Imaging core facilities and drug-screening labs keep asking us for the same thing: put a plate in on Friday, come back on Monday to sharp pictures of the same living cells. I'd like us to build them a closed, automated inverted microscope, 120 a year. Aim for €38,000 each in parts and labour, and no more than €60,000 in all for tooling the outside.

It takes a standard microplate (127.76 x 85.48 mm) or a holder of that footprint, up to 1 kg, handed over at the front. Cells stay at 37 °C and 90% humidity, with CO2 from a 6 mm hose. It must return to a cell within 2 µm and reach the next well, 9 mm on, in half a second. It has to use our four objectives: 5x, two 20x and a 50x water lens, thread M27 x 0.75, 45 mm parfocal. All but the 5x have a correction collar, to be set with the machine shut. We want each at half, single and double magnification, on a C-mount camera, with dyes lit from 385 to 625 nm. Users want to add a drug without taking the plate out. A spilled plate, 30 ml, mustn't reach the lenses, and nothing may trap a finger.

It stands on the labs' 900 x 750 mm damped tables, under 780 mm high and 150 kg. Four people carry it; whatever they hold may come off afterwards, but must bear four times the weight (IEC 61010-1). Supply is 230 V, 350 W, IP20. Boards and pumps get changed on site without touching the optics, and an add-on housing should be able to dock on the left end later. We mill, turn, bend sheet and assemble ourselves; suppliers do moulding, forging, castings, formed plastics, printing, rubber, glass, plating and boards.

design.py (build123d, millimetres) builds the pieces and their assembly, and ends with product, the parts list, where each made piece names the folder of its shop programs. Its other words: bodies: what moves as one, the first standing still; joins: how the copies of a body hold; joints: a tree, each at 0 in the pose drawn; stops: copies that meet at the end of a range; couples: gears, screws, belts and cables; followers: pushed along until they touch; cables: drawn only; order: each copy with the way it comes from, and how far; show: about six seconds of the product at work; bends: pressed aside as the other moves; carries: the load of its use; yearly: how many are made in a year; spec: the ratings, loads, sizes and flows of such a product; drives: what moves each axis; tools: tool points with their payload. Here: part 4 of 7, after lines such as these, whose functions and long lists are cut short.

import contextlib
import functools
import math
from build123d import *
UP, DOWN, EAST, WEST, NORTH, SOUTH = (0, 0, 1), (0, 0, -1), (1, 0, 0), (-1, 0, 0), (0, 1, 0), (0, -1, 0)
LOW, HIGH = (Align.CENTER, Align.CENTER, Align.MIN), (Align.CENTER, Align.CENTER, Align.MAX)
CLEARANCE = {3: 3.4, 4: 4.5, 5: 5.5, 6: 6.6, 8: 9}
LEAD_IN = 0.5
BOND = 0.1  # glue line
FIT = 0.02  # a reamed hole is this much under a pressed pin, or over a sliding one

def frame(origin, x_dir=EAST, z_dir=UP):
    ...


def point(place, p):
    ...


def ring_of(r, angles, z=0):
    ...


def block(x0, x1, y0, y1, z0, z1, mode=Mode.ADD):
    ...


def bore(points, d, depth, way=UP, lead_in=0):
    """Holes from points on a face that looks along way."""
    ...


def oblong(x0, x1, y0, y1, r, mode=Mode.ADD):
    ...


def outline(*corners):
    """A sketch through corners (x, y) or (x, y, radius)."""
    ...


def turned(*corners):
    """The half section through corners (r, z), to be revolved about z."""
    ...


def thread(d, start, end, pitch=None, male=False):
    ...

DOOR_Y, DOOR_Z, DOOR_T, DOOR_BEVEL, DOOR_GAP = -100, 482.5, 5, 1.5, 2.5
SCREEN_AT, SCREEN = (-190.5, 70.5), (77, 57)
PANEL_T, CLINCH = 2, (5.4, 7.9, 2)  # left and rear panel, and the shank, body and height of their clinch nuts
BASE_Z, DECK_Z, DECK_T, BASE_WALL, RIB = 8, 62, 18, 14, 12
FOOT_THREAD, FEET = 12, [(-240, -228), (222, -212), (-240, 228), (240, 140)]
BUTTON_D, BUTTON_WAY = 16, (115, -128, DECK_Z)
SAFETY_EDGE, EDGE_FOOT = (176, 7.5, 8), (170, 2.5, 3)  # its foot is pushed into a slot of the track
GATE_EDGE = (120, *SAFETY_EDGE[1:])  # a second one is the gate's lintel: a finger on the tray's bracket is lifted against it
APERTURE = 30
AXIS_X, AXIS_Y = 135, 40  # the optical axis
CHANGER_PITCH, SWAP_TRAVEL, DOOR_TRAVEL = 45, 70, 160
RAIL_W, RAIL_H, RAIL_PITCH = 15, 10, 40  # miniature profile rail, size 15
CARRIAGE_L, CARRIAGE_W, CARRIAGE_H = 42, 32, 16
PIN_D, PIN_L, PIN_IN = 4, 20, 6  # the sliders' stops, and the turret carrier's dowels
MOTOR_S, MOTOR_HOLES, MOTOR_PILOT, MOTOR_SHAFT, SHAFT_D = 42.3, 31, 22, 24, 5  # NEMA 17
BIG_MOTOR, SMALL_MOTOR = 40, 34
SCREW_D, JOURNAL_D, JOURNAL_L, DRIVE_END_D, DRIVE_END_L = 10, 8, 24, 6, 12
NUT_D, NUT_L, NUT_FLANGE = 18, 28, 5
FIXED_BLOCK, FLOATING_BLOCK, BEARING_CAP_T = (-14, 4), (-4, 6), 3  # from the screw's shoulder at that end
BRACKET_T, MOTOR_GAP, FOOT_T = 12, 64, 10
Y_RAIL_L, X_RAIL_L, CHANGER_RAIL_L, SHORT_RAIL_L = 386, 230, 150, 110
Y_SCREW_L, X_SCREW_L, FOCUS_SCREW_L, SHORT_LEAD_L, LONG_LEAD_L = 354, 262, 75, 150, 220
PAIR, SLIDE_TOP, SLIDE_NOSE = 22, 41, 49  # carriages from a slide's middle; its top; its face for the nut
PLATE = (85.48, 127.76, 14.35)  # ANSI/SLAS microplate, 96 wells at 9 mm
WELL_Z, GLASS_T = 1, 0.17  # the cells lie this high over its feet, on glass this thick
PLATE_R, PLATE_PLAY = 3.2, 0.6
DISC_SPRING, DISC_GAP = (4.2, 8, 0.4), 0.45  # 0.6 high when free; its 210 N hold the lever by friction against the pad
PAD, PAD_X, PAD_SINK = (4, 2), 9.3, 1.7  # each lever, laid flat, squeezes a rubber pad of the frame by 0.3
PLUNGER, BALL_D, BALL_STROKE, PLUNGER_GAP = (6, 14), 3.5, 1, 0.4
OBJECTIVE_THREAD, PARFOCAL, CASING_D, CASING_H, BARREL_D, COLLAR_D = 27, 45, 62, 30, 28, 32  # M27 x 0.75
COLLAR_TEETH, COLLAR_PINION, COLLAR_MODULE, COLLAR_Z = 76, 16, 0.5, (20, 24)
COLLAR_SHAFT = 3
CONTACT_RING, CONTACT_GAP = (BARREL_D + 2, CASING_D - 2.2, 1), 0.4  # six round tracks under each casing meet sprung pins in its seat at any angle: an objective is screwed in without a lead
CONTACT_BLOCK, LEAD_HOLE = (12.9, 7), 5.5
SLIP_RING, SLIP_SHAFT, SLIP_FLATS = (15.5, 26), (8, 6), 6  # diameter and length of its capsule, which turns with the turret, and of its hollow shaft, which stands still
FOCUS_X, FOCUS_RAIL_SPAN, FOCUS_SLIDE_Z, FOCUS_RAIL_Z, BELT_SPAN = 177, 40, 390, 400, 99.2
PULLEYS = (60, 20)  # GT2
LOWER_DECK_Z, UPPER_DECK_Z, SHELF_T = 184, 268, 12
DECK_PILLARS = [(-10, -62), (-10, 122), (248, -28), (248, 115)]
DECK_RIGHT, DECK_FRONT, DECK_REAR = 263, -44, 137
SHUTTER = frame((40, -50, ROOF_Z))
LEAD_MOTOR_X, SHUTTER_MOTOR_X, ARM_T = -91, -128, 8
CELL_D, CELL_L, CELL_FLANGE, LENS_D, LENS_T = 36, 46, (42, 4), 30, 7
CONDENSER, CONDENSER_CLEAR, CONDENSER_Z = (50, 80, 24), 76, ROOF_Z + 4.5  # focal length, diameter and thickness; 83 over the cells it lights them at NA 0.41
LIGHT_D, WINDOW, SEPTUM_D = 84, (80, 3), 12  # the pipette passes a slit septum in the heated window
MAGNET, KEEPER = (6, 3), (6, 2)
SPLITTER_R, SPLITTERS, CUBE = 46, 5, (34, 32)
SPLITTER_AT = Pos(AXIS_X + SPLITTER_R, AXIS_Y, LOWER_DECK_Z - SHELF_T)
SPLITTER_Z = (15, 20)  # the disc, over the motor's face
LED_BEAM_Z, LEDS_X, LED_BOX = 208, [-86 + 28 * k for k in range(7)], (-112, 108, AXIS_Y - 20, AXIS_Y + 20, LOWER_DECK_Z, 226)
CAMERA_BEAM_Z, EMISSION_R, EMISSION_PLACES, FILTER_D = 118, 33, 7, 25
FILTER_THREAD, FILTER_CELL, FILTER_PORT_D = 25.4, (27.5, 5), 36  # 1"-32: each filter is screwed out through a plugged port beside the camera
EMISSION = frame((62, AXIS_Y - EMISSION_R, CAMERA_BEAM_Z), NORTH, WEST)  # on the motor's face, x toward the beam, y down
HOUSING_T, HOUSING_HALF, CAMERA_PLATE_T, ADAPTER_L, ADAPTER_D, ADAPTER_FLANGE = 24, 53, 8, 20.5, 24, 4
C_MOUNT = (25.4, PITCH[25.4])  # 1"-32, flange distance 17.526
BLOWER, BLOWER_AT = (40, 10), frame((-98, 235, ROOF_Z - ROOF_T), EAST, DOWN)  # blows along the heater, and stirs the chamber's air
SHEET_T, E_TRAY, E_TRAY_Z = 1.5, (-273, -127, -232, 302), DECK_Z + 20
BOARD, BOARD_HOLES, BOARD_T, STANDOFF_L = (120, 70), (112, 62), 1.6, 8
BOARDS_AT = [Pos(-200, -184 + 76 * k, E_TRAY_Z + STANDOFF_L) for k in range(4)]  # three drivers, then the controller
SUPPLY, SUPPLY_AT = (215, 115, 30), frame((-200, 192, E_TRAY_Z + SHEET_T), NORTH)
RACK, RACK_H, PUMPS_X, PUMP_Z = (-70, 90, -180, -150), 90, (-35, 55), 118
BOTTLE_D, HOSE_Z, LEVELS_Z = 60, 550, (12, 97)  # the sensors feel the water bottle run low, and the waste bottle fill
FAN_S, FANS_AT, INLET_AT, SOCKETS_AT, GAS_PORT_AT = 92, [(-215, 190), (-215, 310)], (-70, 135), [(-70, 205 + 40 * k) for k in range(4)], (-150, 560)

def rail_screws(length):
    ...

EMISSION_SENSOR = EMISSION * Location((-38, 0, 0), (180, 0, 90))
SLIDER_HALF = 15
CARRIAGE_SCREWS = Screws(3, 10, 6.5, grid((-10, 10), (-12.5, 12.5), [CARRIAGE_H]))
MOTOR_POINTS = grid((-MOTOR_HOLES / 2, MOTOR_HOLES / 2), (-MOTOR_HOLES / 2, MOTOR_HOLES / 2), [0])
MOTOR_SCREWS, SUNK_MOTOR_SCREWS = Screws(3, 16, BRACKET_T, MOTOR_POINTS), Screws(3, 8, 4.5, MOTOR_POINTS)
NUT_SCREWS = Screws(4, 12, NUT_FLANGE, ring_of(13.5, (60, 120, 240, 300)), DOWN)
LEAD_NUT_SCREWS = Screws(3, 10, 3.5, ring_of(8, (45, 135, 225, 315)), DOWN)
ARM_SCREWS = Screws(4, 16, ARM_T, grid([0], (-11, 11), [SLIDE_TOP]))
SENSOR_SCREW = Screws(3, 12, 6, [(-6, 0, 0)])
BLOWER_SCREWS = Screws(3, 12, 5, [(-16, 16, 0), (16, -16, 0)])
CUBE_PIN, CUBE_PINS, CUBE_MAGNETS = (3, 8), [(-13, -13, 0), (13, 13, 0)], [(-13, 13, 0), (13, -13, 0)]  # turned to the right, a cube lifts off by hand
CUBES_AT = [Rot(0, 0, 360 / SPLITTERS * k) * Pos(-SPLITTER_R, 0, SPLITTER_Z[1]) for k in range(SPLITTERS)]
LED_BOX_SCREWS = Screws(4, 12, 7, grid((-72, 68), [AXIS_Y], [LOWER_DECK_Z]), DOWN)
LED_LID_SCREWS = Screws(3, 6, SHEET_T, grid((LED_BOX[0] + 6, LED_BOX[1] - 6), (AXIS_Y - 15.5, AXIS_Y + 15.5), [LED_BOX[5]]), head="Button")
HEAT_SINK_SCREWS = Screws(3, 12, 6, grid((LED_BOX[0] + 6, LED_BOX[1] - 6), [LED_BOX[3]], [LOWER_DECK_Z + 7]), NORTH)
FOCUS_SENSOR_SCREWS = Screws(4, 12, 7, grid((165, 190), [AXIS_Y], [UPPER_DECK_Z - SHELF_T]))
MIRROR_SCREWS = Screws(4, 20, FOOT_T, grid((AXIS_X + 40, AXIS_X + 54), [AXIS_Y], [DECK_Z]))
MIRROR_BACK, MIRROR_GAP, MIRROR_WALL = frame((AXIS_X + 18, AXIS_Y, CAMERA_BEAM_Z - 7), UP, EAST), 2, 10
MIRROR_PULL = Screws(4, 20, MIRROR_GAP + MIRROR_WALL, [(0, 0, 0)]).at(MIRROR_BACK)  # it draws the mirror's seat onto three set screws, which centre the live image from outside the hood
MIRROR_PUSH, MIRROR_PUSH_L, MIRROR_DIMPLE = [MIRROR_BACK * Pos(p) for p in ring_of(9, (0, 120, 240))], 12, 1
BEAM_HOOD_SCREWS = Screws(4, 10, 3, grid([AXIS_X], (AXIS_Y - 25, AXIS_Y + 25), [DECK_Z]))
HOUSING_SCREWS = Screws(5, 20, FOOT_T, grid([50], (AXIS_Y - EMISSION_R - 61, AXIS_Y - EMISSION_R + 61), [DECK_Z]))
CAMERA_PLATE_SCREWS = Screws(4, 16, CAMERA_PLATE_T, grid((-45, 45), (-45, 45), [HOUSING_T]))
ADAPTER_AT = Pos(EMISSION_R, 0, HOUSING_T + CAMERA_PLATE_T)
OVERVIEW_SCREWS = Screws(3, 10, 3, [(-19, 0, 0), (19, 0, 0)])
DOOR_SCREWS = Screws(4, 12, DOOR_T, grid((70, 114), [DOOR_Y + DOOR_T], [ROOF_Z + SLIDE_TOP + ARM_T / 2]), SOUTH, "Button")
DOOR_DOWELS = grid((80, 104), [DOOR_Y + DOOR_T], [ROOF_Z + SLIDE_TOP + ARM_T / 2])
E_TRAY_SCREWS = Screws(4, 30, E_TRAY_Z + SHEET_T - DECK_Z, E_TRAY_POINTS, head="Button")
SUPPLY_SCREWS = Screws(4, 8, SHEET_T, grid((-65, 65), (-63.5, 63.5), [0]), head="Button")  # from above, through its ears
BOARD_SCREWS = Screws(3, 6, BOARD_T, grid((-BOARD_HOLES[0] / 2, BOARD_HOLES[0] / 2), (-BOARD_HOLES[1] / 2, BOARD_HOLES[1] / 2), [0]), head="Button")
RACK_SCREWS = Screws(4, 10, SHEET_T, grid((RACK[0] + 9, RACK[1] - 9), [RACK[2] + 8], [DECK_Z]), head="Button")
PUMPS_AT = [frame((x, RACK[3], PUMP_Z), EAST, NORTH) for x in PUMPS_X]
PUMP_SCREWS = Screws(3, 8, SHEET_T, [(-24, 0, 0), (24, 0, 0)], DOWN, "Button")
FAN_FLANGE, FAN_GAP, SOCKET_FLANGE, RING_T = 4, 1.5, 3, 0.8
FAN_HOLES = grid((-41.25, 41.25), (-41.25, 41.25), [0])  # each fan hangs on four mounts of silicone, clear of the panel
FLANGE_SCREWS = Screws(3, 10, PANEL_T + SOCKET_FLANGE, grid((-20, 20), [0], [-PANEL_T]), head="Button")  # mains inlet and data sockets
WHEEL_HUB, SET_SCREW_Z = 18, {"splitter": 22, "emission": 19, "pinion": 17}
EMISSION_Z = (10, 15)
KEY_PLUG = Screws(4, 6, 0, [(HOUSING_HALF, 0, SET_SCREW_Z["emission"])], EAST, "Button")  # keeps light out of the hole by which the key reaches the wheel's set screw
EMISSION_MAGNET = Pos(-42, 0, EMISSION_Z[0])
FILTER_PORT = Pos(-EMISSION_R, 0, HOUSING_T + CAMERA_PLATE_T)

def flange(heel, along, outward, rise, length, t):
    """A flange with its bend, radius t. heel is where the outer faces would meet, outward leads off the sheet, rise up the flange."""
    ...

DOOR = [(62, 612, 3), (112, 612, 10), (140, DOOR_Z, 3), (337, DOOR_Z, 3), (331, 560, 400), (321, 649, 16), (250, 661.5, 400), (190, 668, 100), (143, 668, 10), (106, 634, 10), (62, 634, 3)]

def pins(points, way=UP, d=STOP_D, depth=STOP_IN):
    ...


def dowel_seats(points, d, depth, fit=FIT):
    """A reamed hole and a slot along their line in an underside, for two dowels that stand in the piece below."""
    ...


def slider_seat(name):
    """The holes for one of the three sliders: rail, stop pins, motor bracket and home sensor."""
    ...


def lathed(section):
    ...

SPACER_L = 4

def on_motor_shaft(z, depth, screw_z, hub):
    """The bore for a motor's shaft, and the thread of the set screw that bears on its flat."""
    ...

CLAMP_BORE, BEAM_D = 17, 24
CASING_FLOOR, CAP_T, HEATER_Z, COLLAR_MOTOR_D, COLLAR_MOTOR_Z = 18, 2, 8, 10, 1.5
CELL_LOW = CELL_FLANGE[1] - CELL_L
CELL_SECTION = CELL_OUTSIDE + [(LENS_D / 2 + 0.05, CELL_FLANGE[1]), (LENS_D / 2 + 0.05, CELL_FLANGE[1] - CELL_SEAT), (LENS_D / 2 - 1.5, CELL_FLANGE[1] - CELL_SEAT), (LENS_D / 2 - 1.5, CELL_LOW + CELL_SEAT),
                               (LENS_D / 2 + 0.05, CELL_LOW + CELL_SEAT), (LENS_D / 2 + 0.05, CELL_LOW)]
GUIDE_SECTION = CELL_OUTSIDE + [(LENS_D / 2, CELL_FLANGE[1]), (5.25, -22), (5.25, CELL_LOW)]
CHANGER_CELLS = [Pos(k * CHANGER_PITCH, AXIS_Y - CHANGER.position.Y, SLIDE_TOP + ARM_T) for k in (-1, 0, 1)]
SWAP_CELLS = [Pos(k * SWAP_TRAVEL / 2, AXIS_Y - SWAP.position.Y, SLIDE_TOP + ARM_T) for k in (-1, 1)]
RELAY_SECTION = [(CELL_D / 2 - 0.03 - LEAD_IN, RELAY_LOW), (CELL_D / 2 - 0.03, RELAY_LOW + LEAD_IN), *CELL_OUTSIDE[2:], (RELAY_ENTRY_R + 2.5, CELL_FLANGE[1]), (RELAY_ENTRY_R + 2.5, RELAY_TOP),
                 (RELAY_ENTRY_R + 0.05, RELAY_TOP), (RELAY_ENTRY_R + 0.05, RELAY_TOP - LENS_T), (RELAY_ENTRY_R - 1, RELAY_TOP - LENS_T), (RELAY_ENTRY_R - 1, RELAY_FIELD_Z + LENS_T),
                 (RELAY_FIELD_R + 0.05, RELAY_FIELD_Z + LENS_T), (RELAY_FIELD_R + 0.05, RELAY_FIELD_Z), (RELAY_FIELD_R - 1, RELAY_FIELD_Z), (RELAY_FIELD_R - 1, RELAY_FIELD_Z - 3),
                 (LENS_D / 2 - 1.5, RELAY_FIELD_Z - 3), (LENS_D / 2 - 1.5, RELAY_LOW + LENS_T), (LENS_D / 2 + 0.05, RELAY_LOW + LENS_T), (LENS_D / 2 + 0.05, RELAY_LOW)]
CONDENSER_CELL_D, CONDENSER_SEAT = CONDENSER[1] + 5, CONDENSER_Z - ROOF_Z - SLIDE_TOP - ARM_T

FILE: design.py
LIGHT_SEAT = CONDENSER_SEAT + CONDENSER[2] + CONDENSER[0]
CONDENSER_SECTION = [(CONDENSER_CELL_D / 2 - 0.03 - LEAD_IN, CONDENSER_SEAT - 2), (CONDENSER_CELL_D / 2 - 0.03, CONDENSER_SEAT - 2 + LEAD_IN), (CONDENSER_CELL_D / 2 - 0.03, 0), (CONDENSER_CELL_D / 2 + 2, 0),
                     (CONDENSER_CELL_D / 2 + 2, LIGHT_SEAT + 2), (LIGHT_D / 2 + 0.05, LIGHT_SEAT + 2), (LIGHT_D / 2 + 0.05, LIGHT_SEAT), (CONDENSER[1] / 2 + BOND, LIGHT_SEAT),
                     (CONDENSER[1] / 2 + BOND, CONDENSER_SEAT), (CONDENSER_CLEAR / 2, CONDENSER_SEAT), (CONDENSER_CLEAR / 2, CONDENSER_SEAT - 2)]


def make_lens_cell():
    return lathed(CELL_SECTION)


def make_relay_cell():
    return lathed(RELAY_SECTION)


def make_condenser_cell():
    return lathed(CONDENSER_SECTION)


def make_dispensing_guide():
    return lathed(GUIDE_SECTION)


def make_changer_arm():
    half, y = CHANGER_PITCH + 23, CHANGER_CELLS[0].position.Y
    with BuildPart() as arm:
        extrude(Plane.XY.offset(SLIDE_TOP) * outline((-half, y - 23, 12), (half, y - 23, 12), (half, y + 23, 12), (SLIDER_HALF, y + 23, 8), (SLIDER_HALF, 18, 2), (-SLIDER_HALF, 18, 2), (-SLIDER_HALF, y + 23, 8),
                                                     (-half, y + 23, 12)), amount=ARM_T)
        bore([cell.position for cell in CHANGER_CELLS], CELL_D, ARM_T, lead_in=LEAD_IN)
        ARM_SCREWS.clear()
    return arm.part


def make_swap_arm():
    (x0, y, _), (x1, _, _), r = *[cell.position for cell in SWAP_CELLS], CONDENSER_CELL_D / 2 + 6.5
    with BuildPart() as arm:
        extrude(Plane.XY.offset(SLIDE_TOP) * outline((x0 - r, y - r, r - 1), (0, y - r, 40), (x1 + 23, y - 18, 15), (x1 + 23, y + 23, 12), (SLIDER_HALF, y + r, 8), (SLIDER_HALF, 18, 2), (-SLIDER_HALF, 18, 2),
                                                     (-SLIDER_HALF, y + r, 8), (x0 - r, y + r, r - 1)), amount=ARM_T)
        for cell, d in zip(SWAP_CELLS, (CONDENSER_CELL_D, CELL_D)):
            bore([cell.position], d, ARM_T, lead_in=LEAD_IN)
        ARM_SCREWS.clear()
    return arm.part


def make_door_arm():
    here = (SHUTTER * Pos(DOOR_TRAVEL / 2, 0)).inverse()
    end, face, _ = point(here, (DOOR[0][0], DOOR_Y + DOOR_T, 0))
    with BuildPart() as arm:
        extrude(Plane.XY.offset(SLIDE_TOP) * outline((end, face, 2), (SLIDER_HALF, face, 2), (SLIDER_HALF, 18, 2), (-SLIDER_HALF, 18, 2), (-SLIDER_HALF, face + 19, 8), (end, face + 19, 2)), amount=ARM_T)
        ARM_SCREWS.clear()
        DOOR_SCREWS.at(here).tap()
        pins([point(here, p) for p in DOOR_DOWELS], SOUTH, PIN_D, PIN_IN)
    return arm.part


def deck(top, left=None):
    """Its front left pillar stands on an ear, out of the way to the filter port."""
    x, y = DECK_PILLARS[0]
    rest = [(left, DECK_REAR, 12), (left, DECK_FRONT, 12), (x - 16, DECK_FRONT, 10)] if left else [(x - 16, DECK_REAR, 12)]
    extrude(Plane.XY.offset(top - SHELF_T) * outline((x - 16, y - 16, 12), (x + 16, y - 16, 12), (x + 16, DECK_FRONT, 10), (DECK_RIGHT, DECK_FRONT, 12), (DECK_RIGHT, DECK_REAR, 12), *rest), amount=SHELF_T)
    bore([(x, y, top) for x, y in DECK_PILLARS[1:3]], CLEARANCE[8], SHELF_T)
    bore([(x, y, top) for x, y in DECK_PILLARS[::3]], 8.1, SHELF_T)  # these two locate it


TUBE_LENS_AT = Pos(AXIS_X, AXIS_Y, LOWER_DECK_Z - CELL_FLANGE[1])


def make_lower_deck():
    with BuildPart() as plate:
        deck(LOWER_DECK_Z, LED_BOX[0] - 6)
        bore([(AXIS_X, AXIS_Y, LOWER_DECK_Z)], CELL_FLANGE[0] + 1, CELL_FLANGE[1])
        bore([TUBE_LENS_AT.position], CELL_D, SHELF_T, lead_in=LEAD_IN)
        bore([SPLITTER_AT.position], MOTOR_PILOT + 0.05, SHELF_T, DOWN, LEAD_IN)
        SUNK_MOTOR_SCREWS.at(SPLITTER_AT).clear(SHELF_T)
        LED_BOX_SCREWS.clear(SHELF_T)
    return plate.part


def make_upper_deck():
    with BuildPart() as plate:
        deck(UPPER_DECK_Z)
        bore([(AXIS_X, AXIS_Y, UPPER_DECK_Z)], APERTURE, SHELF_T)
        FOCUS_SENSOR_SCREWS.clear(SHELF_T)
        slider_seat("changer")
    return plate.part


def wheel_blank(r, z, top):
    with Locations((0, 0, z[0])):
        Cylinder(r, z[1] - z[0], align=LOW)
        Cylinder(WHEEL_HUB / 2, top - z[0], align=LOW)


def make_splitter_wheel():
    with BuildPart() as wheel:
        wheel_blank(SPLITTER_R + 21, SPLITTER_Z, 27)
        on_motor_shaft(27, 27, SET_SCREW_Z["splitter"], WHEEL_HUB)
        bore([seat.position for seat in CUBES_AT], 26, SPLITTER_Z[1])
        pins([point(seat, p) for seat in CUBES_AT for p in CUBE_PINS], d=CUBE_PIN[0], depth=SPLITTER_Z[1])
        bore([point(seat, p) for seat in CUBES_AT for p in CUBE_MAGNETS], MAGNET[0] + 2 * BOND, MAGNET[1])
    return wheel.part


FILTERS_AT = [Pos(p) for p in ring_of(EMISSION_R, [360 / EMISSION_PLACES * k for k in range(EMISSION_PLACES)], EMISSION_Z[1])]


def make_emission_wheel():
    with BuildPart() as wheel:
        wheel_blank(EMISSION_R + 15, EMISSION_Z, 23)
        on_motor_shaft(23, 23, SET_SCREW_Z["emission"], WHEEL_HUB)
        bore([seat.position for seat in FILTERS_AT], FILTER_THREAD, EMISSION_Z[1])
        bore([EMISSION_MAGNET.position], MAGNET[0] + 2 * BOND, MAGNET[1], DOWN)
    return wheel.part


def make_emission_housing():
    half, sole, floor = HOUSING_HALF, CAMERA_BEAM_Z - DECK_Z, 8
    with BuildPart() as housing:
        extrude(outline((-half, -half, 5), (half, -half, 5), (half, sole - FOOT_T, 3.2), (half + 15, sole - FOOT_T), (half + 15, sole), (-half - 15, sole), (-half - 15, sole - FOOT_T), (-half, sole - FOOT_T, 3.2)),
                amount=HOUSING_T)
        bore([(0, 0, HOUSING_T)], 2 * EMISSION_R + 33, HOUSING_T - floor)
        bore([(0, 0, 0)], MOTOR_PILOT + 0.05, floor, DOWN, LEAD_IN)
        bore([(EMISSION_R, 0, floor)], FILTER_D - 3, floor)
        KEY_PLUG.tap()
        SUNK_MOTOR_SCREWS.clear(floor)
        CAMERA_PLATE_SCREWS.tap()
        SENSOR_SCREW.at(EMISSION.inverse() * EMISSION_SENSOR).tap(floor)
        HOUSING_SCREWS.at(EMISSION.inverse()).clear()
    return housing.part


def make_camera_plate():
    with BuildPart() as plate:
        with BuildSketch(Plane.XY.offset(HOUSING_T)):
            oblong(-HOUSING_HALF - 4, HOUSING_HALF + 4, -HOUSING_HALF, HOUSING_HALF, 5)
        extrude(amount=CAMERA_PLATE_T)
        bore([ADAPTER_AT.position], ADAPTER_D + 0.05, CAMERA_PLATE_T, lead_in=LEAD_IN)
        bore([FILTER_PORT.position], FILTER_PORT_D, CAMERA_PLATE_T, lead_in=LEAD_IN)
        bore([(0, 0, HOUSING_T)], 10, 2, DOWN)
        CAMERA_PLATE_SCREWS.clear()
        bore([(HOUSING_HALF + 4, 0, HOUSING_T + CAMERA_PLATE_T / 2)], 4, HOUSING_HALF + 4 - EMISSION_R, EAST)  # a set screw locks the camera, once it is turned square to the stage and focused
    return plate.part


MOUNT_Z = ADAPTER_L - 4.5
ADAPTER_SECTION = [(10, -CAMERA_PLATE_T), (ADAPTER_D / 2 - LEAD_IN, -CAMERA_PLATE_T), (ADAPTER_D / 2, LEAD_IN - CAMERA_PLATE_T), (ADAPTER_D / 2, 0), (19, 0), (19, ADAPTER_FLANGE), (15, ADAPTER_FLANGE), (15, MOUNT_Z),
                   (12, MOUNT_Z), (12, MOUNT_Z + 1.3), (C_MOUNT[0] / 2, MOUNT_Z + 1.3), (C_MOUNT[0] / 2, ADAPTER_L), (10, ADAPTER_L)]


def make_camera_adapter():  # C-mount, 1"-32
    return lathed(ADAPTER_SECTION)


MIRROR = (36, 28, 5)
MIRROR_AT = Location((AXIS_X, AXIS_Y, CAMERA_BEAM_Z), (0, -45, 0))
MIRROR_WALL_X, MIRROR_WALL_TOP = MIRROR_BACK.position.X + MIRROR_GAP, MIRROR_BACK.position.Z + 13.5


def make_mirror_holder():
    x0, x1, end = MIRROR_WALL_X, MIRROR_WALL_X + MIRROR_WALL, MIRROR_SCREWS.points[1][0] + 8
    with BuildPart() as holder:
        extrude(Plane.XZ.offset(-AXIS_Y) * outline((x0, DECK_Z), (end, DECK_Z), (end, DECK_Z + FOOT_T), (x1, DECK_Z + FOOT_T, 4.2), (x1, MIRROR_WALL_TOP), (x0, MIRROR_WALL_TOP)), amount=MIRROR[1] / 2, both=True)
        MIRROR_SCREWS.clear()
        MIRROR_PULL.clear()
        bore([point(seat, (0, 0, MIRROR_PULL.grip)) for seat in MIRROR_PUSH], 3, MIRROR_WALL, EAST)
    return holder.part


def make_mirror_seat():
    back, _, middle = MIRROR_BACK.position
    low, high = (point(MIRROR_AT, (s * MIRROR[0] / 2, 0, -MIRROR[2] - BOND))[::2] for s in (-1, 1))
    with BuildPart() as seat:
        extrude(Plane.XZ.offset(-AXIS_Y) * outline((low[0], middle - 14), (back, middle - 14), (back, high[1]), high, low), amount=MIRROR[1] / 2, both=True)
        MIRROR_PULL.tap()
        bore([screw.position for screw in MIRROR_PUSH], 3.2, MIRROR_DIMPLE, EAST)
    return seat.part


def make_beam_hood():  # keeps dust and stray light from the beam between tube lens and emission wheel; the mirror's holder closes its back, the wheel's motor the side of its snout
    wall, half, port = 2, MIRROR[1] / 2 + 4, EMISSION.position.X + 0.2
    x0, x1, top = EMISSION.position.X + SMALL_MOTOR + 1, MIRROR_WALL_X + MIRROR_WALL - 1, TUBE_LENS_AT.position.Z + CELL_LOW - 0.5
    side = EMISSION.position.Y + MOTOR_S / 2 + 0.3
    with BuildPart() as hood:
        for w, mode in ((0, Mode.ADD), (wall, Mode.SUBTRACT)):
            block(x0 + w, x1 - w, AXIS_Y - half + w, AXIS_Y + half - w, DECK_Z, top - w, mode)
            block(port, AXIS_X, side, AXIS_Y + half - w, CAMERA_BEAM_Z - 15 + w, CAMERA_BEAM_Z + 15 - w, mode)
        block(MIRROR_WALL_X, x1, AXIS_Y - MIRROR[1] / 2 - 0.3, AXIS_Y + MIRROR[1] / 2 + 0.3, DECK_Z, MIRROR_WALL_TOP + 0.3, Mode.SUBTRACT)
        bore([(AXIS_X, AXIS_Y, top)], LENS_D - 2, wall)
        with BuildSketch(Plane.XY.offset(DECK_Z)):
            with Locations(*[p[:2] for p in BEAM_HOOD_SCREWS.points]):
                RectangleRounded(14, 16, 1)
        extrude(amount=BEAM_HOOD_SCREWS.grip)
        BEAM_HOOD_SCREWS.clear()
    return hood.part


DICHROIC, LED_D = 20, 17.5
LED_WALL = LED_BOX[3] - AXIS_Y - DICHROIC / 2 - BOND  # the slot's walls square the cubes


def make_led_box():
    x0, x1, y0, y1, z0, z1 = LED_BOX
    with BuildPart() as box:
        block(*LED_BOX)
        with BuildSketch(Plane.XY.offset(LED_BEAM_Z - DICHROIC / 2)):
            oblong(x0 + 10, x1 - 10, y0 + LED_WALL, y1 - LED_WALL, 6.2)
        extrude(amount=z1 - z0, mode=Mode.SUBTRACT)
        bore([(x, y1, LED_BEAM_Z) for x in LEDS_X], LED_D + 0.5, LED_WALL, NORTH)
        block(x0, x1, y1 - 3, y1, LED_BEAM_Z + LED_D / 2 - 1.5, LED_BEAM_Z + LED_D / 2 + 3, Mode.SUBTRACT)  # the LEDs' flat cable lies here
        bore([(x1, AXIS_Y, LED_BEAM_Z)], LED_D + 0.5, 17, EAST)  # the field lens is bonded over it
        for screws in (LED_BOX_SCREWS, LED_LID_SCREWS, HEAT_SINK_SCREWS):
            screws.tap()
    return box.part


def make_led_lid():
    with BuildPart() as lid:
        with BuildSketch(Plane.XY.offset(LED_BOX[5])):
            oblong(*LED_BOX[:4], 2)
        extrude(amount=SHEET_T)
        LED_LID_SCREWS.clear()
    return lid.part


def heat_sink_section():
    """y and z of a comb of five fins."""
    y, z0, z1 = LED_BOX[3:]
    root, corners = y + HEAT_SINK_SCREWS.grip, []
    for z in (z0, z0 + 12, z0 + 21, z0 + 30, z1 - 2):
        corners += [(root, z), (root + 30, z), (root + 30, z + 2), (root, z + 2)]
    return [(y, z0), *corners[1:-1], (y, z1)]


def make_heat_sink():
    with BuildPart() as sink:
        extrude(Plane.YZ.offset(LED_BOX[0]) * outline(*heat_sink_section()), amount=LED_BOX[1] - LED_BOX[0], dir=EAST)
        HEAT_SINK_SCREWS.clear()
    return sink.part


# ---------------------------------------------------------------- electronics and fluids
def make_electronics_tray():
    x0, x1, y0, y1 = E_TRAY
    with BuildPart() as tray:
        block(x0 + 2 * SHEET_T, x1 - 2 * SHEET_T, y0, y1, E_TRAY_Z, E_TRAY_Z + SHEET_T)
        for x, way in ((x0, WEST), (x1, EAST)):
            flange((x, y0, E_TRAY_Z), (0, y1 - y0, 0), way, UP, 12, SHEET_T)
        bore(E_TRAY_SCREWS.raised(E_TRAY_SCREWS.grip), CLEARANCE[4], SHEET_T)
        SUPPLY_SCREWS.at(SUPPLY_AT).clinch()
        bore(BOARD_SCREWS.at(*BOARDS_AT).raised(SHEET_T - STANDOFF_L), 4.2, SHEET_T)
    return tray.part


def board():
    with BuildPart() as blank:
        with BuildSketch():
            Rectangle(*BOARD)
        extrude(amount=BOARD_T)
        bore(BOARD_SCREWS.raised(BOARD_T), 3.2, BOARD_T)
    return blank.part


def make_driver_board():
    return board()


def make_controller_board():
    return board()


def make_climate_board():
    return board()


def make_fluid_rack():
    x0, x1, y0, y1 = RACK
    with BuildPart() as rack:
        block(x0, x1, y1 - SHEET_T, y1, DECK_Z + 2 * SHEET_T, DECK_Z + RACK_H)
        flange((x0, y1, DECK_Z), (x1 - x0, 0, 0), DOWN, SOUTH, y1 - y0, SHEET_T)
        RACK_SCREWS.clear()
        PUMP_SCREWS.at(*PUMPS_AT).clear()
    return rack.part


# ---------------------------------------------------------------- standard parts
KEY = {3: 2.5, 4: 3, 5: 4, 6: 5, 8: 6}


def hexagon(af, z0, z1, mode=Mode.ADD):
    with BuildSketch(Plane.XY.offset(z0)) as section:
        RegularPolygon(af / 2, 6, major_radius=False)
    extrude(section.sketch, amount=z1 - z0, mode=mode)


def rod(d, z0, z1, mode=Mode.ADD, at=(0, 0)):
    with Locations((*at, z0)):
        Cylinder(d / 2, z1 - z0, align=LOW, mode=mode)


def make_screw(head, d, length):
    wide, high = {"Cap": {3: (5.5, 3), 4: (7, 4), 5: (8.5, 5), 6: (10, 6), 8: (13, 8)}, "Button": {3: (5.7, 1.65), 4: (7.6, 2.2), 6: (10.5, 3.3)}, "Tapping": {3.9: (7.4, 3.24)}}[head][d]
    crown = [(wide / 2, 0.9 * high), (wide / 2 - 0.1 * high, high)] if head == "Cap" else [(wide / 2, 0.2 * high), (0.4 * wide, 0.65 * high), (0.25 * wide, high)]
    with BuildPart() as screw:
        revolve(turned((0, -length), (0.4 * d, -length), (d / 2, 0.1 * d - length), (d / 2, 0), (wide / 2, 0), *crown, (0, high)), Axis.Z)
        hexagon(KEY[d] if head == "Cap" else 0.62 * d, 0.45 * high, high, Mode.SUBTRACT)
    return screw.part


def make_countersunk_screw(d, length):
    with BuildPart() as screw:
        revolve(turned((0, -length), (0.4 * d, -length), (d / 2, 0.1 * d - length), (d / 2, -0.62 * d), (1.12 * d, 0), (0, 0)), Axis.Z)
        hexagon(0.62 * d, -0.44 * d, 0, Mode.SUBTRACT)
    return screw.part


def make_shoulder_screw():  # ISO 7379, 8 x 12, M6
    with BuildPart() as screw:
        revolve(turned((0, -11), (2.4, -11), (3, -10.4), (3, -2.6), (2.3, -2.6), (2.3, 0), (4, 0), (4, 12), (6.5, 12), (6.5, 17), (6, 17.5), (0, 17.5)), Axis.Z)
        hexagon(4, 14.2, 17.5, Mode.SUBTRACT)
    return screw.part


def make_set_screw(d, length):
    with BuildPart() as screw:
        revolve(turned((0, -length), (0.4 * d, -length), (d / 2, 0.1 * d - length), (d / 2, 0), (0, 0)), Axis.Z)
        hexagon(d / 2, -0.39 * length, 0, Mode.SUBTRACT)
    return screw.part


def make_stud(d, length):
    return lathed([(0, -length), (0.42 * d, -length), (d / 2, 0.08 * d - length), (d / 2, 0), (0, 0)])


def make_dowel(d, length):
    return lathed([(0, 0), (0.4 * d, 0), (d / 2, 0.1 * d), (d / 2, length - 0.1 * d), (0.4 * d, length), (0, length)])


def make_nut(d, af, high):
    with BuildPart() as nut:
        hexagon(af, 0, high)
        rod(d, 0, high, Mode.SUBTRACT)
    return nut.part


def make_stop_nut(d, af, high):
    """With a nylon insert."""
    with BuildPart() as nut:
        hexagon(af, 0, 0.8 * d)
        rod(0.9 * af, 0, high)
        rod(d, 0, high, Mode.SUBTRACT)
    return nut.part


def make_clinch_nut():
    shank, body, high = CLINCH
    return lathed([(2, -0.9), (shank / 2, -0.9), (shank / 2, 0), (body / 2, 0), (body / 2, high), (2, high)])


def make_standoff_post(length):
    with BuildPart() as post:
        hexagon(7, 0, length)
        rod(4, -8, 0)
        rod(4, length - 8, length, Mode.SUBTRACT)
    return post.part


def make_disc_spring():  # as it is pressed
    inner, outer, t = DISC_SPRING
    return lathed([(outer / 2, 0), (outer / 2, t), (inner / 2, DISC_GAP), (inner / 2, DISC_GAP - t)])

def make_plunger_body():
    d, length = PLUNGER
    with BuildPart() as body:
        add(make_stud(d, length))
        rod(BALL_D + 0.1, -0.6 * length, 0, Mode.SUBTRACT)
        block(-d, d, -0.5, 0.5, -length, 1.2 - length, Mode.SUBTRACT)
    return body.part


def make_plunger_ball():
    with BuildPart() as ball:
        with Locations((0, 0, BALL_STROKE - BALL_D / 2)):
            Sphere(BALL_D / 2)
    return ball.part


def make_fan_mount():
    collar, barb = -PANEL_T - FAN_GAP, -PANEL_T - FAN_GAP - FAN_FLANGE
    return lathed([(0, 1.5), (4, 1.5), (4, 0), (2.3, 0), (2.3, -PANEL_T), (2.7, -PANEL_T), (2.7, collar), (2.2, collar), (2.2, barb), (2.6, barb), (1, barb - 5), (0, barb - 5)])


def make_frame_pad():
    return lathed([(0, 0), (PAD[0] / 2, 0), (PAD[0] / 2 - 0.3, -PAD[1]), (0, -PAD[1])])


def make_ring(inner, outer, high):
    return lathed([(inner / 2, 0), (outer / 2, 0), (outer / 2, high), (inner / 2, high)])


def make_disc(d, high):
    return lathed([(0, 0), (d / 2, 0), (d / 2, high), (0, high)])


def make_clip():
    with BuildPart() as clip:
        rod(9, 0, 0.7)
        rod(4, 0, 0.7, Mode.SUBTRACT)
        block(0, 5, -1.7, 1.7, 0, 0.7, Mode.SUBTRACT)
    return clip.part


# ---------------------------------------------------------------- units as sold
def rail_section(play):
    w, waist = RAIL_W / 2 + play, 6.3 + play
    half = [(w, 0), (w, 4.5), (waist, 5.8), (waist, 6.8), (w, 8), (w, RAIL_H + play)]
    return Plane.YZ * outline(*half, *[(-y, z) for y, z in half[::-1]])


def make_rail(length):
    screws = rail_screws(length)
    with BuildPart() as rail:
        extrude(rail_section(0), amount=length / 2, both=True)
        bore(screws.raised(RAIL_H), 3.5, RAIL_H)
        bore(screws.raised(RAIL_H), 6, RAIL_H - screws.grip)
    return rail.part


def make_carriage():
    with BuildPart() as carriage:
        block(-13.4, 13.4, -CARRIAGE_W / 2, CARRIAGE_W / 2, 4, CARRIAGE_H)
        block(-CARRIAGE_L / 2, CARRIAGE_L / 2, -15.5, 15.5, 4, CARRIAGE_H - 0.6)
        extrude(rail_section(0.04), amount=CARRIAGE_L, both=True, mode=Mode.SUBTRACT)
        bore(CARRIAGE_SCREWS.points, 3, 4)
    return carriage.part


LOCK_NUT_Z, CLIP_Z, DRIVE_END_FLAT = FIXED_BLOCK[0] - SPACER_L, 6.5, DRIVE_END_D / 2 - 0.5  # the floating bearing has 0.5 to slide


def make_feed_screw(length, floating_end):
    with BuildPart() as screw:
        rod(SCREW_D, 0, length)
        rod(JOURNAL_D, -JOURNAL_L, 0)
        rod(DRIVE_END_D, -JOURNAL_L - DRIVE_END_L, 0)
        if floating_end:
            rod(4, length, length + 9)
            rod(6, length, length + CLIP_Z)
            rod(6, length + CLIP_Z + 0.75, length + 9)
        else:
            block(-DRIVE_END_D, -DRIVE_END_FLAT, -DRIVE_END_D, DRIVE_END_D, -JOURNAL_L - DRIVE_END_L, -JOURNAL_L - 1, Mode.SUBTRACT)
    return screw.part


def make_feed_nut():
    with BuildPart() as nut:
        rod(35, -NUT_FLANGE, 0)
        block(-11, 11, -20, 20, -NUT_FLANGE, 0, Mode.INTERSECT)
        rod(NUT_D, 0, NUT_L - NUT_FLANGE)
        rod(SCREW_D, -NUT_FLANGE, NUT_L, Mode.SUBTRACT)
        NUT_SCREWS.clear()
    return nut.part


def make_lead_screw(length):
    with BuildPart() as screw:
        rod(SHAFT_D, -ROTOR_IN, 3)
        rod(8, 3, length)
    return screw.part


def make_lead_nut():
    with BuildPart() as nut:
        rod(22, -LEAD_NUT_SCREWS.grip, 0)
        rod(10.2, 0, 11.5)
        rod(8, -LEAD_NUT_SCREWS.grip, 11.5, Mode.SUBTRACT)
        LEAD_NUT_SCREWS.clear()
    return nut.part


ROTOR_IN, PLUG_OUT = 28, 6


def make_stepper(length):  # NEMA 17
    with BuildPart() as motor:
        block(-MOTOR_S / 2, MOTOR_S / 2, -MOTOR_S / 2, MOTOR_S / 2, -length, 0)
        chamfer(motor.edges().filter_by(Axis.Z), 4.5)
        rod(MOTOR_PILOT, 0, 2)
        block(-8, 8, -MOTOR_S / 2 - PLUG_OUT, 0, -length, 9 - length)  # keyed socket
        rod(SHAFT_D + 0.06, -ROTOR_IN, 2, Mode.SUBTRACT)
        bore(MOTOR_POINTS, 3, 4.5)
    return motor.part


SHAFT_FLAT = SHAFT_D / 2 - 0.5


def make_stepper_shaft():
    with BuildPart() as shaft:
        rod(SHAFT_D, -ROTOR_IN, MOTOR_SHAFT)
        block(SHAFT_FLAT, SHAFT_D, -SHAFT_D, SHAFT_D, MOTOR_SHAFT - 15, MOTOR_SHAFT, Mode.SUBTRACT)
    return shaft.part


HUB_X = -JOURNAL_L - 2  # where a coupling or pulley begins on a feed screw


def make_coupling():
    bellows = [(r, 8 + k + step) for k in range(0, 9, 2) for r, step in ((9.5, 0), (7, 0), (7, 1), (9.5, 1))]
    return lathed([(DRIVE_END_D / 2, 0), (9.5, 0), *bellows, (9.5, 25), (SHAFT_D / 2, 25), (SHAFT_D / 2, 13), (DRIVE_END_D / 2, 13)])


BELT_Z, HUB_SCREW_Z = 11.5, 3.5


def pitch_radius(teeth):
    return teeth / math.pi


def make_pulley(teeth, hole, hub, rim, screw):
    r = pitch_radius(teeth) - 0.25
    with BuildPart() as pulley:
        revolve(turned((hole / 2, 0), (hub, 0), *([(hub, 7), (rim, 7)] if rim > hub else []), (rim, 8), (r, 8), (r, 15), (rim, 15), (rim, 16), (hole / 2, 16)), Axis.Z)
        for way in (EAST, NORTH):
            bore([Vector(way) * hub + (0, 0, HUB_SCREW_Z)], screw, hub, way)
    return pulley.part


LARGE_PULLEY, SMALL_PULLEY = (PULLEYS[0], DRIVE_END_D, 10, 21, 4), (PULLEYS[1], SHAFT_D, 8, 8, 3)


def make_belt():
    with BuildPart() as belt:
        with BuildSketch(Plane.XY.offset(BELT_Z - 3)):
            for grow, mode in ((0.6, Mode.ADD), (-0.25, Mode.SUBTRACT)):
                big, small = (pitch_radius(teeth) + grow for teeth in PULLEYS)
                s = (big - small) / BELT_SPAN
                a, b = (big * math.sqrt(1 - s * s), big * s), (small * math.sqrt(1 - s * s), BELT_SPAN + small * s)
                with BuildLine():
                    Line(a, b)
                    ThreePointArc(b, (0, BELT_SPAN + small), (-b[0], b[1]))
                    Line((-b[0], b[1]), (-a[0], a[1]))
                    ThreePointArc((-a[0], a[1]), (0, -big), a)
                make_face(mode=mode)
        extrude(amount=6)
    return belt.part


def make_box(length, width, z0, z1, holes=None):
    with BuildPart() as box:
        block(-length / 2, length / 2, -width / 2, width / 2, z0, z1)
        if holes:
            holes.clear(z1 if z1 > holes.grip else 0)
    return box.part


SCALE_W, SCALE_T, HEAD_H = 12, 1.8, 13
SCALES = {"long": 330, "short": 160, "focus": 40}


FOOT_STUD = (28, 78)


def make_foot():
    with BuildPart() as foot:
        revolve(turned((0, 0), (25, 0), (25, 4), (11, 21), (0, 21)), Axis.Z)
        hexagon(17, 21, FOOT_STUD[0])
        rod(FOOT_THREAD, *FOOT_STUD)
    return foot.part


def make_grommet():
    return lathed([(2.5, -10), (6.3, -10), (6.3, 0), (8.5, 0), (8.5, 2), (2.5, 2)])


def make_gas_port():
    with BuildPart() as port:
        rod(10.5, -20, 9)
        rod(12, -14, 0)
        hexagon(14, 0, 5)
        rod(4, -20, 9, Mode.SUBTRACT)
    return port.part


def make_barb():
    with BuildPart() as barb:
        rod(5, -4.5, 0)
        hexagon(8, 0, 4)
        revolve(turned((0, 4), (2, 4), (2, 13), (2.6, 13), (1.8, 18), (0, 18)), Axis.Z)
        rod(2.5, -4.5, 18, Mode.SUBTRACT)
    return barb.part


def make_probe():
    with BuildPart() as probe:
        rod(5, -8, 0)
        hexagon(8, 0, 8)
    return probe.part


def make_microplate():
    with BuildPart() as plate:
        with BuildSketch():
            RectangleRounded(*PLATE[:2], PLATE_R)
        extrude(amount=2.4)
        with BuildSketch():
            RectangleRounded(PLATE[0] - 3, PLATE[1] - 3, 2)
        extrude(amount=PLATE[2])
        block(2.5 - PLATE[0] / 2, PLATE[0] / 2 - 2.5, 2.5 - PLATE[1] / 2, PLATE[1] / 2 - 2.5, 0, WELL_Z - GLASS_T, Mode.SUBTRACT)
        with Locations((0, 0, WELL_Z)):
            with GridLocations(9, 9, 8, 12):
                Box(6.6, 6.6, PLATE[2], align=LOW, mode=Mode.SUBTRACT)
    return plate.part


COLLAR_SEAT, NOSE_Z = (CASING_FLOOR + 0.5, CASING_H - CAP_T - 1), 36


def make_objective(working_distance, collar=True):  # M27 x 0.75, 45 parfocal
    tip = PARFOCAL - working_distance
    with BuildPart() as lens:
        revolve(turned((0, -3), (9, -3), (9, -5), (OBJECTIVE_THREAD / 2, -5), (OBJECTIVE_THREAD / 2, 0), (BARREL_D / 2, 0), (BARREL_D / 2, NOSE_Z), (4, tip), (0, tip)), Axis.Z)
        if collar:
            revolve(turned((BARREL_D / 2 - 1, COLLAR_SEAT[0] - 0.03), (BARREL_D, COLLAR_SEAT[0] - 0.03), (BARREL_D, COLLAR_SEAT[1] + 0.03), (BARREL_D / 2 - 1, COLLAR_SEAT[1] + 0.03)), Axis.Z, mode=Mode.SUBTRACT)
    return lens.part


def make_collar():
    return lathed([(BARREL_D / 2 - 0.97, COLLAR_SEAT[0]), (COLLAR_D / 2 + 0.5, COLLAR_SEAT[0]), (COLLAR_D / 2 + 0.5, COLLAR_Z[0]), (COLLAR_D / 2, COLLAR_Z[0]), (COLLAR_D / 2, COLLAR_SEAT[1]), (BARREL_D / 2 - 0.97, COLLAR_SEAT[1])])


def make_collar_motor():
    return lathed([(0, COLLAR_MOTOR_Z), (COLLAR_MOTOR_D / 2, COLLAR_MOTOR_Z), (COLLAR_MOTOR_D / 2, COLLAR_Z[0] - 0.5), (COLLAR_SHAFT / 2 + 0.02, COLLAR_Z[0] - 0.5), (COLLAR_SHAFT / 2 + 0.02, 12), (0, 12)])


def make_collar_motor_shaft():
    with BuildPart() as shaft:
        rod(COLLAR_SHAFT, 12, COLLAR_Z[1])
        block(COLLAR_SHAFT / 2 - 0.4, COLLAR_SHAFT, -COLLAR_SHAFT, COLLAR_SHAFT, *COLLAR_Z, Mode.SUBTRACT)
    return shaft.part


def make_lens(focal_length, d=LENS_D, t=LENS_T):
    r, curve = d / 2, 0.8 * focal_length
    sag = abs(curve) - math.sqrt(curve**2 - r**2)
    middle, edge = (t, t - sag) if curve > 0 else (t - sag, t)
    with BuildPart() as lens:
        with BuildSketch(Plane.XZ):
            with BuildLine():
                Polyline((0, middle), (0, 0), (r, 0), (r, edge))
                RadiusArc((r, edge), (0, middle), -curve)
            make_face()
        revolve(axis=Axis.Z)
    return lens.part


def make_condenser_lens():
    _, d, t = CONDENSER
    with BuildPart() as lens:
        with BuildSketch(Plane.XZ):
            with BuildLine():
                Polyline((0, t), (0, 0), (d / 2, 0), (d / 2, 3))
                TangentArc((0, t), (d / 2, 3), tangent=(1, 0))
            make_face()
        revolve(axis=Axis.Z)
    return lens.part


def make_filter():
    d, high = FILTER_CELL
    return lathed([(0, -2.5), (FILTER_THREAD / 2, -2.5), (FILTER_THREAD / 2, 0), (d / 2, 0), (d / 2, high), (FILTER_D / 2 - 1, high), (FILTER_D / 2 - 1, 1), (0, 1)])


def make_port_plug():
    r = FILTER_PORT_D / 2 + 0.05
    return lathed([(0, -6), (r - 1, -6), (r, -5), (r, 0), (r + 2.5, 0), (r + 2.5, 2.5), (4, 2.5), (6, 12), (0, 12)])


def make_contact_block():
    d, high = CONTACT_BLOCK
    with BuildPart() as contacts:
        rod(d, -high, 0)
        for x in range(-5, 6, 2):
            rod(0.9, 0, CONTACT_GAP, at=(x, 0))
    return contacts.part


def make_slip_ring():
    with BuildPart() as capsule:
        rod(SLIP_RING[0], 0, SLIP_RING[1])
        rod(SLIP_SHAFT[0] + 2 * FIT, 0, SLIP_RING[1] - SLIP_SHAFT[1], Mode.SUBTRACT)
    return capsule.part


def make_slip_ring_shaft():
    d, out = SLIP_SHAFT
    with BuildPart() as shaft:
        rod(d, -out, SLIP_RING[1] - out)
        with GridLocations(0, SLIP_FLATS + d, 1, 2):
            Box(d, d, out, align=HIGH, mode=Mode.SUBTRACT)
    return shaft.part


def make_splitter_cube():
    with BuildPart() as cube:
        block(-CUBE[0] / 2, CUBE[0] / 2, -CUBE[0] / 2, CUBE[0] / 2, 0, CUBE[1])
        for way, p in ((UP, (0, 0, CUBE[1])), (DOWN, (0, 0, 0)), (WEST, (-CUBE[0] / 2, 0, CUBE[1] / 2))):
            bore([p], FILTER_D, 3, way)
        dowel_seats(CUBE_PINS, CUBE_PIN[0], 4, fit=0.03)
        bore(CUBE_MAGNETS, KEEPER[0] + 2 * BOND, KEEPER[1], DOWN)
    return cube.part


FOCUS_SENSOR_AT = frame((AXIS_X, AXIS_Y, UPPER_DECK_Z - SHELF_T))


def make_focus_sensor():
    with BuildPart() as sensor:
        block(-18, 65, -18, 18, -26, 0)
        rod(BEAM_D + 4, -26, 0, Mode.SUBTRACT)
        FOCUS_SENSOR_SCREWS.at(FOCUS_SENSOR_AT.inverse()).tap()
    return sensor.part


CAMERA = (70, 64)


def make_camera():
    with BuildPart() as camera:
        with BuildSketch(Plane.XY.offset(4)):
            RectangleRounded(CAMERA[0], CAMERA[0], 8)
        extrude(amount=CAMERA[1] - 4)
        rod(36, 0, 4)
        rod(C_MOUNT[0], 0, 6, Mode.SUBTRACT)
        rod(20, 0, 17.5, Mode.SUBTRACT)
    return camera.part


def make_overview_camera():
    with BuildPart() as camera:
        block(-23, 23, -7, 7, 0, OVERVIEW_SCREWS.grip)
        block(-14.5, 14.5, -14.5, 14.5, 0, 30)
        rod(14, -10, 0)
        OVERVIEW_SCREWS.clear()
    return camera.part


def edge_profile(size):
    with BuildPart() as edge:
        Box(*size, align=LOW)
        fillet(edge.edges().filter_by(Axis.X).group_by(Axis.Z)[-1], 3)
    return edge.part


def make_gate_edge():
    return edge_profile(GATE_EDGE)


def make_safety_edge():
    with BuildPart() as edge:
        add(edge_profile(SAFETY_EDGE))
        with BuildSketch():
            SlotOverall(EDGE_FOOT[0] + BOND, EDGE_FOOT[1] + BOND)
        extrude(amount=0.3 - EDGE_FOOT[2])
    return edge.part


def make_supply():
    with BuildPart() as supply:
        block(-SUPPLY[0] / 2, SUPPLY[0] / 2, -SUPPLY[1] / 2, SUPPLY[1] / 2, 0, SUPPLY[2])
        block(-SUPPLY[0] / 2, 14 - SUPPLY[0] / 2, -SUPPLY[1] / 2, SUPPLY[1] / 2, 18, SUPPLY[2], Mode.SUBTRACT)  # terminal row
        with Locations(*SUPPLY_SCREWS.points):
            Box(16, 12, SUPPLY_SCREWS.grip, align=LOW)
        SUPPLY_SCREWS.clear()
    return supply.part


def make_pump():
    with BuildPart() as pump:
        with BuildSketch():
            SlotOverall(56, 16)
        extrude(amount=7)
        rod(40, 0, 24)
        rod(28, 24, 60)
        PUMP_SCREWS.tap(7)
    return pump.part


BOTTLE_H = 140


def make_bottle():
    r = BOTTLE_D / 2
    return lathed([(0, 0), (r, 0), (r, 110), (17, 124), (17, BOTTLE_H), (3.2, BOTTLE_H), (3.2, BOTTLE_H - 2), (15.5, BOTTLE_H - 2), (15.5, 123), (r - 1.5, 109), (r - 1.5, 1.5), (0, 1.5)])


def make_fan():
    with BuildPart() as fan:
        with BuildSketch(Plane.XY.offset(-PANEL_T)):
            RectangleRounded(FAN_S, FAN_S, 5)
            Circle(FAN_S / 2 - 2, mode=Mode.SUBTRACT)
            Circle(17)
        extrude(amount=-25)
        with BuildSketch(Plane.XY.offset(-PANEL_T - FAN_FLANGE)):  # open corners between the flanges
            Rectangle(FAN_S + 2, FAN_S + 2)
            Circle(FAN_S / 2 - 0.2, mode=Mode.SUBTRACT)
        extrude(amount=2 * FAN_FLANGE - 25, mode=Mode.SUBTRACT)
        with BuildSketch(Plane.XY.offset(-PANEL_T)):
            Rectangle(FAN_S, 4)
            Rectangle(4, FAN_S)
        extrude(amount=-3)
        with BuildSketch(Plane.XY.offset(-PANEL_T - 6)):
            with PolarLocations(29, 7):
                Rectangle(26, 14)
        extrude(amount=-2)
        bore(FAN_HOLES, 4.3, 25 + PANEL_T)
    return fan.part


def make_blower():
    size, high = BLOWER
    with BuildPart() as blower:
        block(-size / 2, size / 2, -size / 2, size / 2, 0, high)
        rod(26, 2, high, Mode.SUBTRACT)
        block(0, size / 2, -10, 10, 2, high - 1.5, Mode.SUBTRACT)
        rod(14, 2, high - 1)
        BLOWER_SCREWS.clear(high)
    return blower.part


def make_panel_socket(width, height, depth):
    """A socket with a flange for two screws, and the mouth that takes its plug."""
    with BuildPart() as socket:
        with BuildSketch():
            RectangleRounded(50, height + 4.5, 4)
        extrude(amount=SOCKET_FLANGE)
        with BuildSketch():
            RectangleRounded(width, height, 1.5)
        extrude(amount=-depth)
        block(2 - width / 2, width / 2 - 2, 2 - height / 2, 18 - height / 2, -12, SOCKET_FLANGE, Mode.SUBTRACT)
        FLANGE_SCREWS.clear()
    return socket.part


WIRE_END = (0, 17, 2.15)


def make_ring_terminal():
    with BuildPart() as terminal:
        rod(8, 0, RING_T)
        block(-1.8, 1.8, 0, 8, 0, RING_T)
        block(-2.15, 2.15, 7, WIRE_END[1], 0, 4.3)
        rod(4.3, 0, RING_T, Mode.SUBTRACT)
    return terminal.part


def make_button():
    return lathed([(0, -24), (BUTTON_D / 2, -24), (BUTTON_D / 2, 0), (9.5, 0), (9, 2), (6.5, 2), (6.5, 1.2), (6, 1.2), (6, 2.2), (0, 2.2)])


def make_touchscreen():
    with BuildPart() as screen:
        block(-SCREEN[0] / 2 - 8, SCREEN[0] / 2 + 8, -SCREEN[1] / 2 - 8, SCREEN[1] / 2 + 8, -11, -3 - BOND)
        block(0.2 - SCREEN[0] / 2, SCREEN[0] / 2 - 0.2, 0.2 - SCREEN[1] / 2, SCREEN[1] / 2 - 0.2, -4, -0.2)
    return screen.part


def make_status_lamp():
    return lathed([(0, -14), (5, -14), (5, -3 - BOND), (3.4, -3 - BOND), (3.4, 0), (0, 0)])


# ---------------------------------------------------------------- what each piece is made of, and what is bought
WHITE, GREY, DARK, BLACK_ALUMINIUM = "#e9e8e3 paint", "#8e9094 paint", "#2a2b2e paint", "black anodised aluminium"
MADE = [
    ("ABS", WHITE, ["Lower front cover", "Right cover", "Upper front cover", "Hump cover", "Top lid", "Service cover"]),
    ("ABS", "white plastic", ["Lid ledge"]),
    ("PA12", WHITE, ["Side infill", "Hatch", "Lower dock flange", "Upper dock flange", "Bottle well"]),
    ("PA12", GREY, ["Bay front frame", "Bay rear frame", "Shield", "Sill"]),
    ("PA12", "#121214 paint", ["Basin", "Beam hood", "Side foot lug"]),
    ("PA12", "white plastic", ["Lid block", "Hatch frame", "Hump rib", "Hump frame", "Hump leg", "Hump ledge", "Side rib", "Front lug", "Front foot lug", "Upper lug", "End lug", "Side lug", "Hump lug",
                               "Display carrier", "Reader holder", "Lead bracket"]),
    ("PA12", "black plastic", ["Slip ring arm"]),
    ("acetal (POM)", "#121214 plastic", ["Door track", "Thermal break"]),
    ("acrylic", "#121214 plastic", ["Bay wall", "Display band"]),
    ("acrylic", "#2c2a2e plastic", ["Reader window"]),
    ("aluminium 6061-T6", "anodised aluminium", ["Display strip"]),
    ("aluminium 5052-H32", GREY, ["Door", "Door post"]),
    ("steel DC01", DARK, ["Plinth", "Port cover"]),
    ("steel DC01", WHITE, ["Left panel", "Rear panel"]),
    ("structural steel S355", "chrome", ["Handle tube", "Handle bar"]),
    ("stainless steel 304", "stainless steel", ["Membrane clamp", "Bearing retainer"]),
    ("stainless steel 316", "stainless steel", ["Feed pipe"]),
    ("stainless steel 303", "stainless steel", ["Lever post", "Cam lever", "Bearing spacer"]),
    ("stainless steel 420", "stainless steel", ["Detent ring"]),
    ("stainless spring steel 301", "stainless steel", ["Plate spring"]),
    ("aluminium A356", DARK, ["Base", "Stand", "Bridge"]),
    ("free-cutting steel 11SMnPb30", "zinc steel", ["Table pillar", "Lower pillar", "Upper pillar", "Low post", "High post"]),
    ("aluminium 6061-T6", "anodised aluminium", ["Handle block", "Table", "Motor bracket", "Fixed block", "Floating block", "Bearing cap", "Slider", "Door arm", "Drain plate", "Lower deck", "Upper deck", "Threshold"]),
    ("aluminium 6061-T6", BLACK_ALUMINIUM, ["Beam", "Nut block", "Cross slide", "Tray bracket", "Tray", "Sample frame", "Focus slide", "Turret carrier", "Turret", "Turret clamp", "Objective casing", "Casing cap",
                                            "Lens cell", "Dispensing guide", "Changer arm", "Swap arm", "Splitter wheel", "Emission wheel", "Emission housing", "Camera plate", "Camera adapter", "Mirror holder", "LED box",
                                            "Mirror seat", "Relay cell", "Condenser cell", "Chamber lid"]),
    ("aluminium 6063-T6", BLACK_ALUMINIUM, ["Heat sink"]),
    ("aluminium 5052-H32", "anodised aluminium", ["Electronics tray", "Fluid rack", "LED lid", "Gate cover", "Cable trough"]),
    ("brass C360", "brass", ["Turret pinion", "Collar gear", "Collar pinion"]),
    ("silicone", "#d8dde0 plastic", ["Membrane"]),
    ("foam", "dark grey foam", ["Door gasket", "Roof foam", "Cable plug"]),
    ("FR4", "green", ["Driver board", "Controller board", "Climate board"]),
]
PIECES = {name: {"folder": name.lower().replace(" ", "_"), "material": material, "finish": finish} for material, finish, names in MADE for name in names}
PIECES["Plate spring"]["flexible"] = True
RUSTLESS = {"material": "stainless steel 304", "finish": "stainless steel"}  # the screws, and all that stands in the chamber's damp air
HIGH_TENSILE = {"material": "alloy steel 10.9", "finish": "zinc steel"}  # the screws through the handles' bars
PIECES.update({name: {"bought": size} for name, size in {
    "Stud": "ROD M8x25", "Long stud": "ROD M8x40", "Set screw M3": "ISO4026 M3x5", "Set screw M4": "ISO4026 M4x5", "Mirror screw": "ISO4026 M3x12", "Slider stop": "ISO2338 4x20", "Carrier dowel": "ISO2338 4x12",
    "Stand dowel": "ISO2338 6x20", "Cover pin": "ISO2338 6x16", "Cube pin": "ISO2338 3x8", "Hatch pin": "ISO2338 3x24", "Foot nut": "ISO4032 M12", "Stop nut M3": "ISO10511 M3", "Stop nut M4": "ISO10511 M4",
    "Clinch nut": "CLINCH M4", "Earth stud": "STUD M4x10", "Standoff": "STANDOFF M3x8", "Magnet": "MAGNET 6x3", "Frame pad": "FOOT 4x2"}.items()})
PIECES.update({name: {"bought": size, **RUSTLESS} for name, size in {
    "Dowel": "ISO2338 4x10", "Beam dowel": "ISO2338 6x16", "Lever pin": "ISO2338 4x10", "Lock nut": "ISO4035 M8x1", "Clip": "DIN6799 4", "Small washer": "ISO7089 M4"}.items()})
# Studs, set screws, the feed screws' lock nuts, the screws on sintered lugs (1.5 N m) and every screw on a moving body go in with medium thread locker.


def sold(name, unit, material, finish, grams, *threads, **more):
    PIECES[name] = {"bought": unit, "material": material, "finish": finish, "grams": round(grams, 2), **({"threads": list(threads)} if threads else {}), **more}


def axial(d, z0, z1, pitch=None, male=False):
    return thread(d, (0, 0, z0), (0, 0, z1), pitch, male)


GUIDE, STAINLESS = "profile rail and carriage miniature 15, stainless, preloaded, cut to length, 4.61 kN", "stainless steel 440C"  # the stage runs in the chamber's damp air
BALL_SCREW, FINE_SCREW = "ball screw and nut 10 x 2, stainless, ends machined, 2.4 kN", "lead screw and bronze nut 10 x 1, ground, ends machined"
BIG_STEPPER = "NEMA stepper motor 17, 42 x 40, sealed to IP65, with coated stator and stainless bearings, D shaft 5, 0.42 N m, 1.7 A"
SMALL_STEPPER = "NEMA stepper motor 17, 42 x 34, D shaft 5, 0.26 N m, 1.3 A"
LEAD_STEPPER = "lead screw stepper motor 17 x 34, Tr8 x 8, cut to length, 60 N, 1.3 A"
MICRO_STEPPER = "geared stepper motor 10 x 18, D shaft 3, planetary gearbox 64:1, 0.02 N m, 0.2 A"
OBJECTIVE, RACE_BEARING = "microscope objective with correction collar, M27 x 0.75", "thin section four-point bearing 100 x 116 x 8, preloaded, 9.4 kN"
THRUST_BEARING = "angular contact ball bearing 708, 8 x 22 x 7, stainless, matched for a preloaded pair, 3.3 kN"
FLOATING_BEARING = "deep groove ball bearing S626-2RS, 6 x 19 x 6, stainless, sealed, 2.2 kN"
MOTOR_THREADS = MOTOR_SCREWS.threads(4.5)
for length in (Y_RAIL_L, X_RAIL_L, CHANGER_RAIL_L, SHORT_RAIL_L):
    sold(f"Rail {length}", GUIDE, STAINLESS, "ground steel", 1.06 * length)
sold("Carriage", GUIDE, STAINLESS, "ground steel", 59, *CARRIAGE_SCREWS.threads(4))
for name, unit, length, lead in (("Long ball screw", BALL_SCREW, Y_SCREW_L, 2), ("Short ball screw", BALL_SCREW, X_SCREW_L, 2), ("Focus screw", FINE_SCREW, FOCUS_SCREW_L, 1)):
    sold(name, unit, STAINLESS, "bright steel", 0.57 * length + 14, axial(SCREW_D, 0, length, lead, True), axial(JOURNAL_D, -JOURNAL_L, LOCK_NUT_Z + 2, 1, True))
sold("Ball nut", BALL_SCREW, STAINLESS, "grey steel", 49, axial(SCREW_D, -NUT_FLANGE, NUT_L - NUT_FLANGE, 2))
sold("Focus nut", FINE_SCREW, "bronze", "bronze", 50, axial(SCREW_D, -NUT_FLANGE, NUT_L - NUT_FLANGE, 1))
sold("Stage motor", BIG_STEPPER, "laminated steel", "black paint", 270, *MOTOR_THREADS)
sold("Stage motor shaft", BIG_STEPPER, "stainless steel 303", "ground steel", 8)
sold("Stepper", SMALL_STEPPER, "laminated steel", "black paint", 212, *MOTOR_THREADS)
sold("Stepper shaft", SMALL_STEPPER, "stainless steel 303", "ground steel", 8)
sold("Lead screw motor", LEAD_STEPPER, "laminated steel", "black paint", 214, *MOTOR_THREADS)
for length in (SHORT_LEAD_L, LONG_LEAD_L):
    sold(f"Lead screw {length}", LEAD_STEPPER, "stainless steel 304", "rolled steel", 0.34 * length, axial(8, 3, length, 2, True))
sold("Lead nut", LEAD_STEPPER, "brass", "brass", 14, axial(8, -LEAD_NUT_SCREWS.grip, 11.5, 2))
sold("Coupling", "bellows coupling 19 x 25 with clamp hubs, bores 5 and 6, 0.8 N m", "aluminium 6061", "aluminium", 14)
sold("Fixed bearing inner", THRUST_BEARING, STAINLESS, "ground steel", 4)
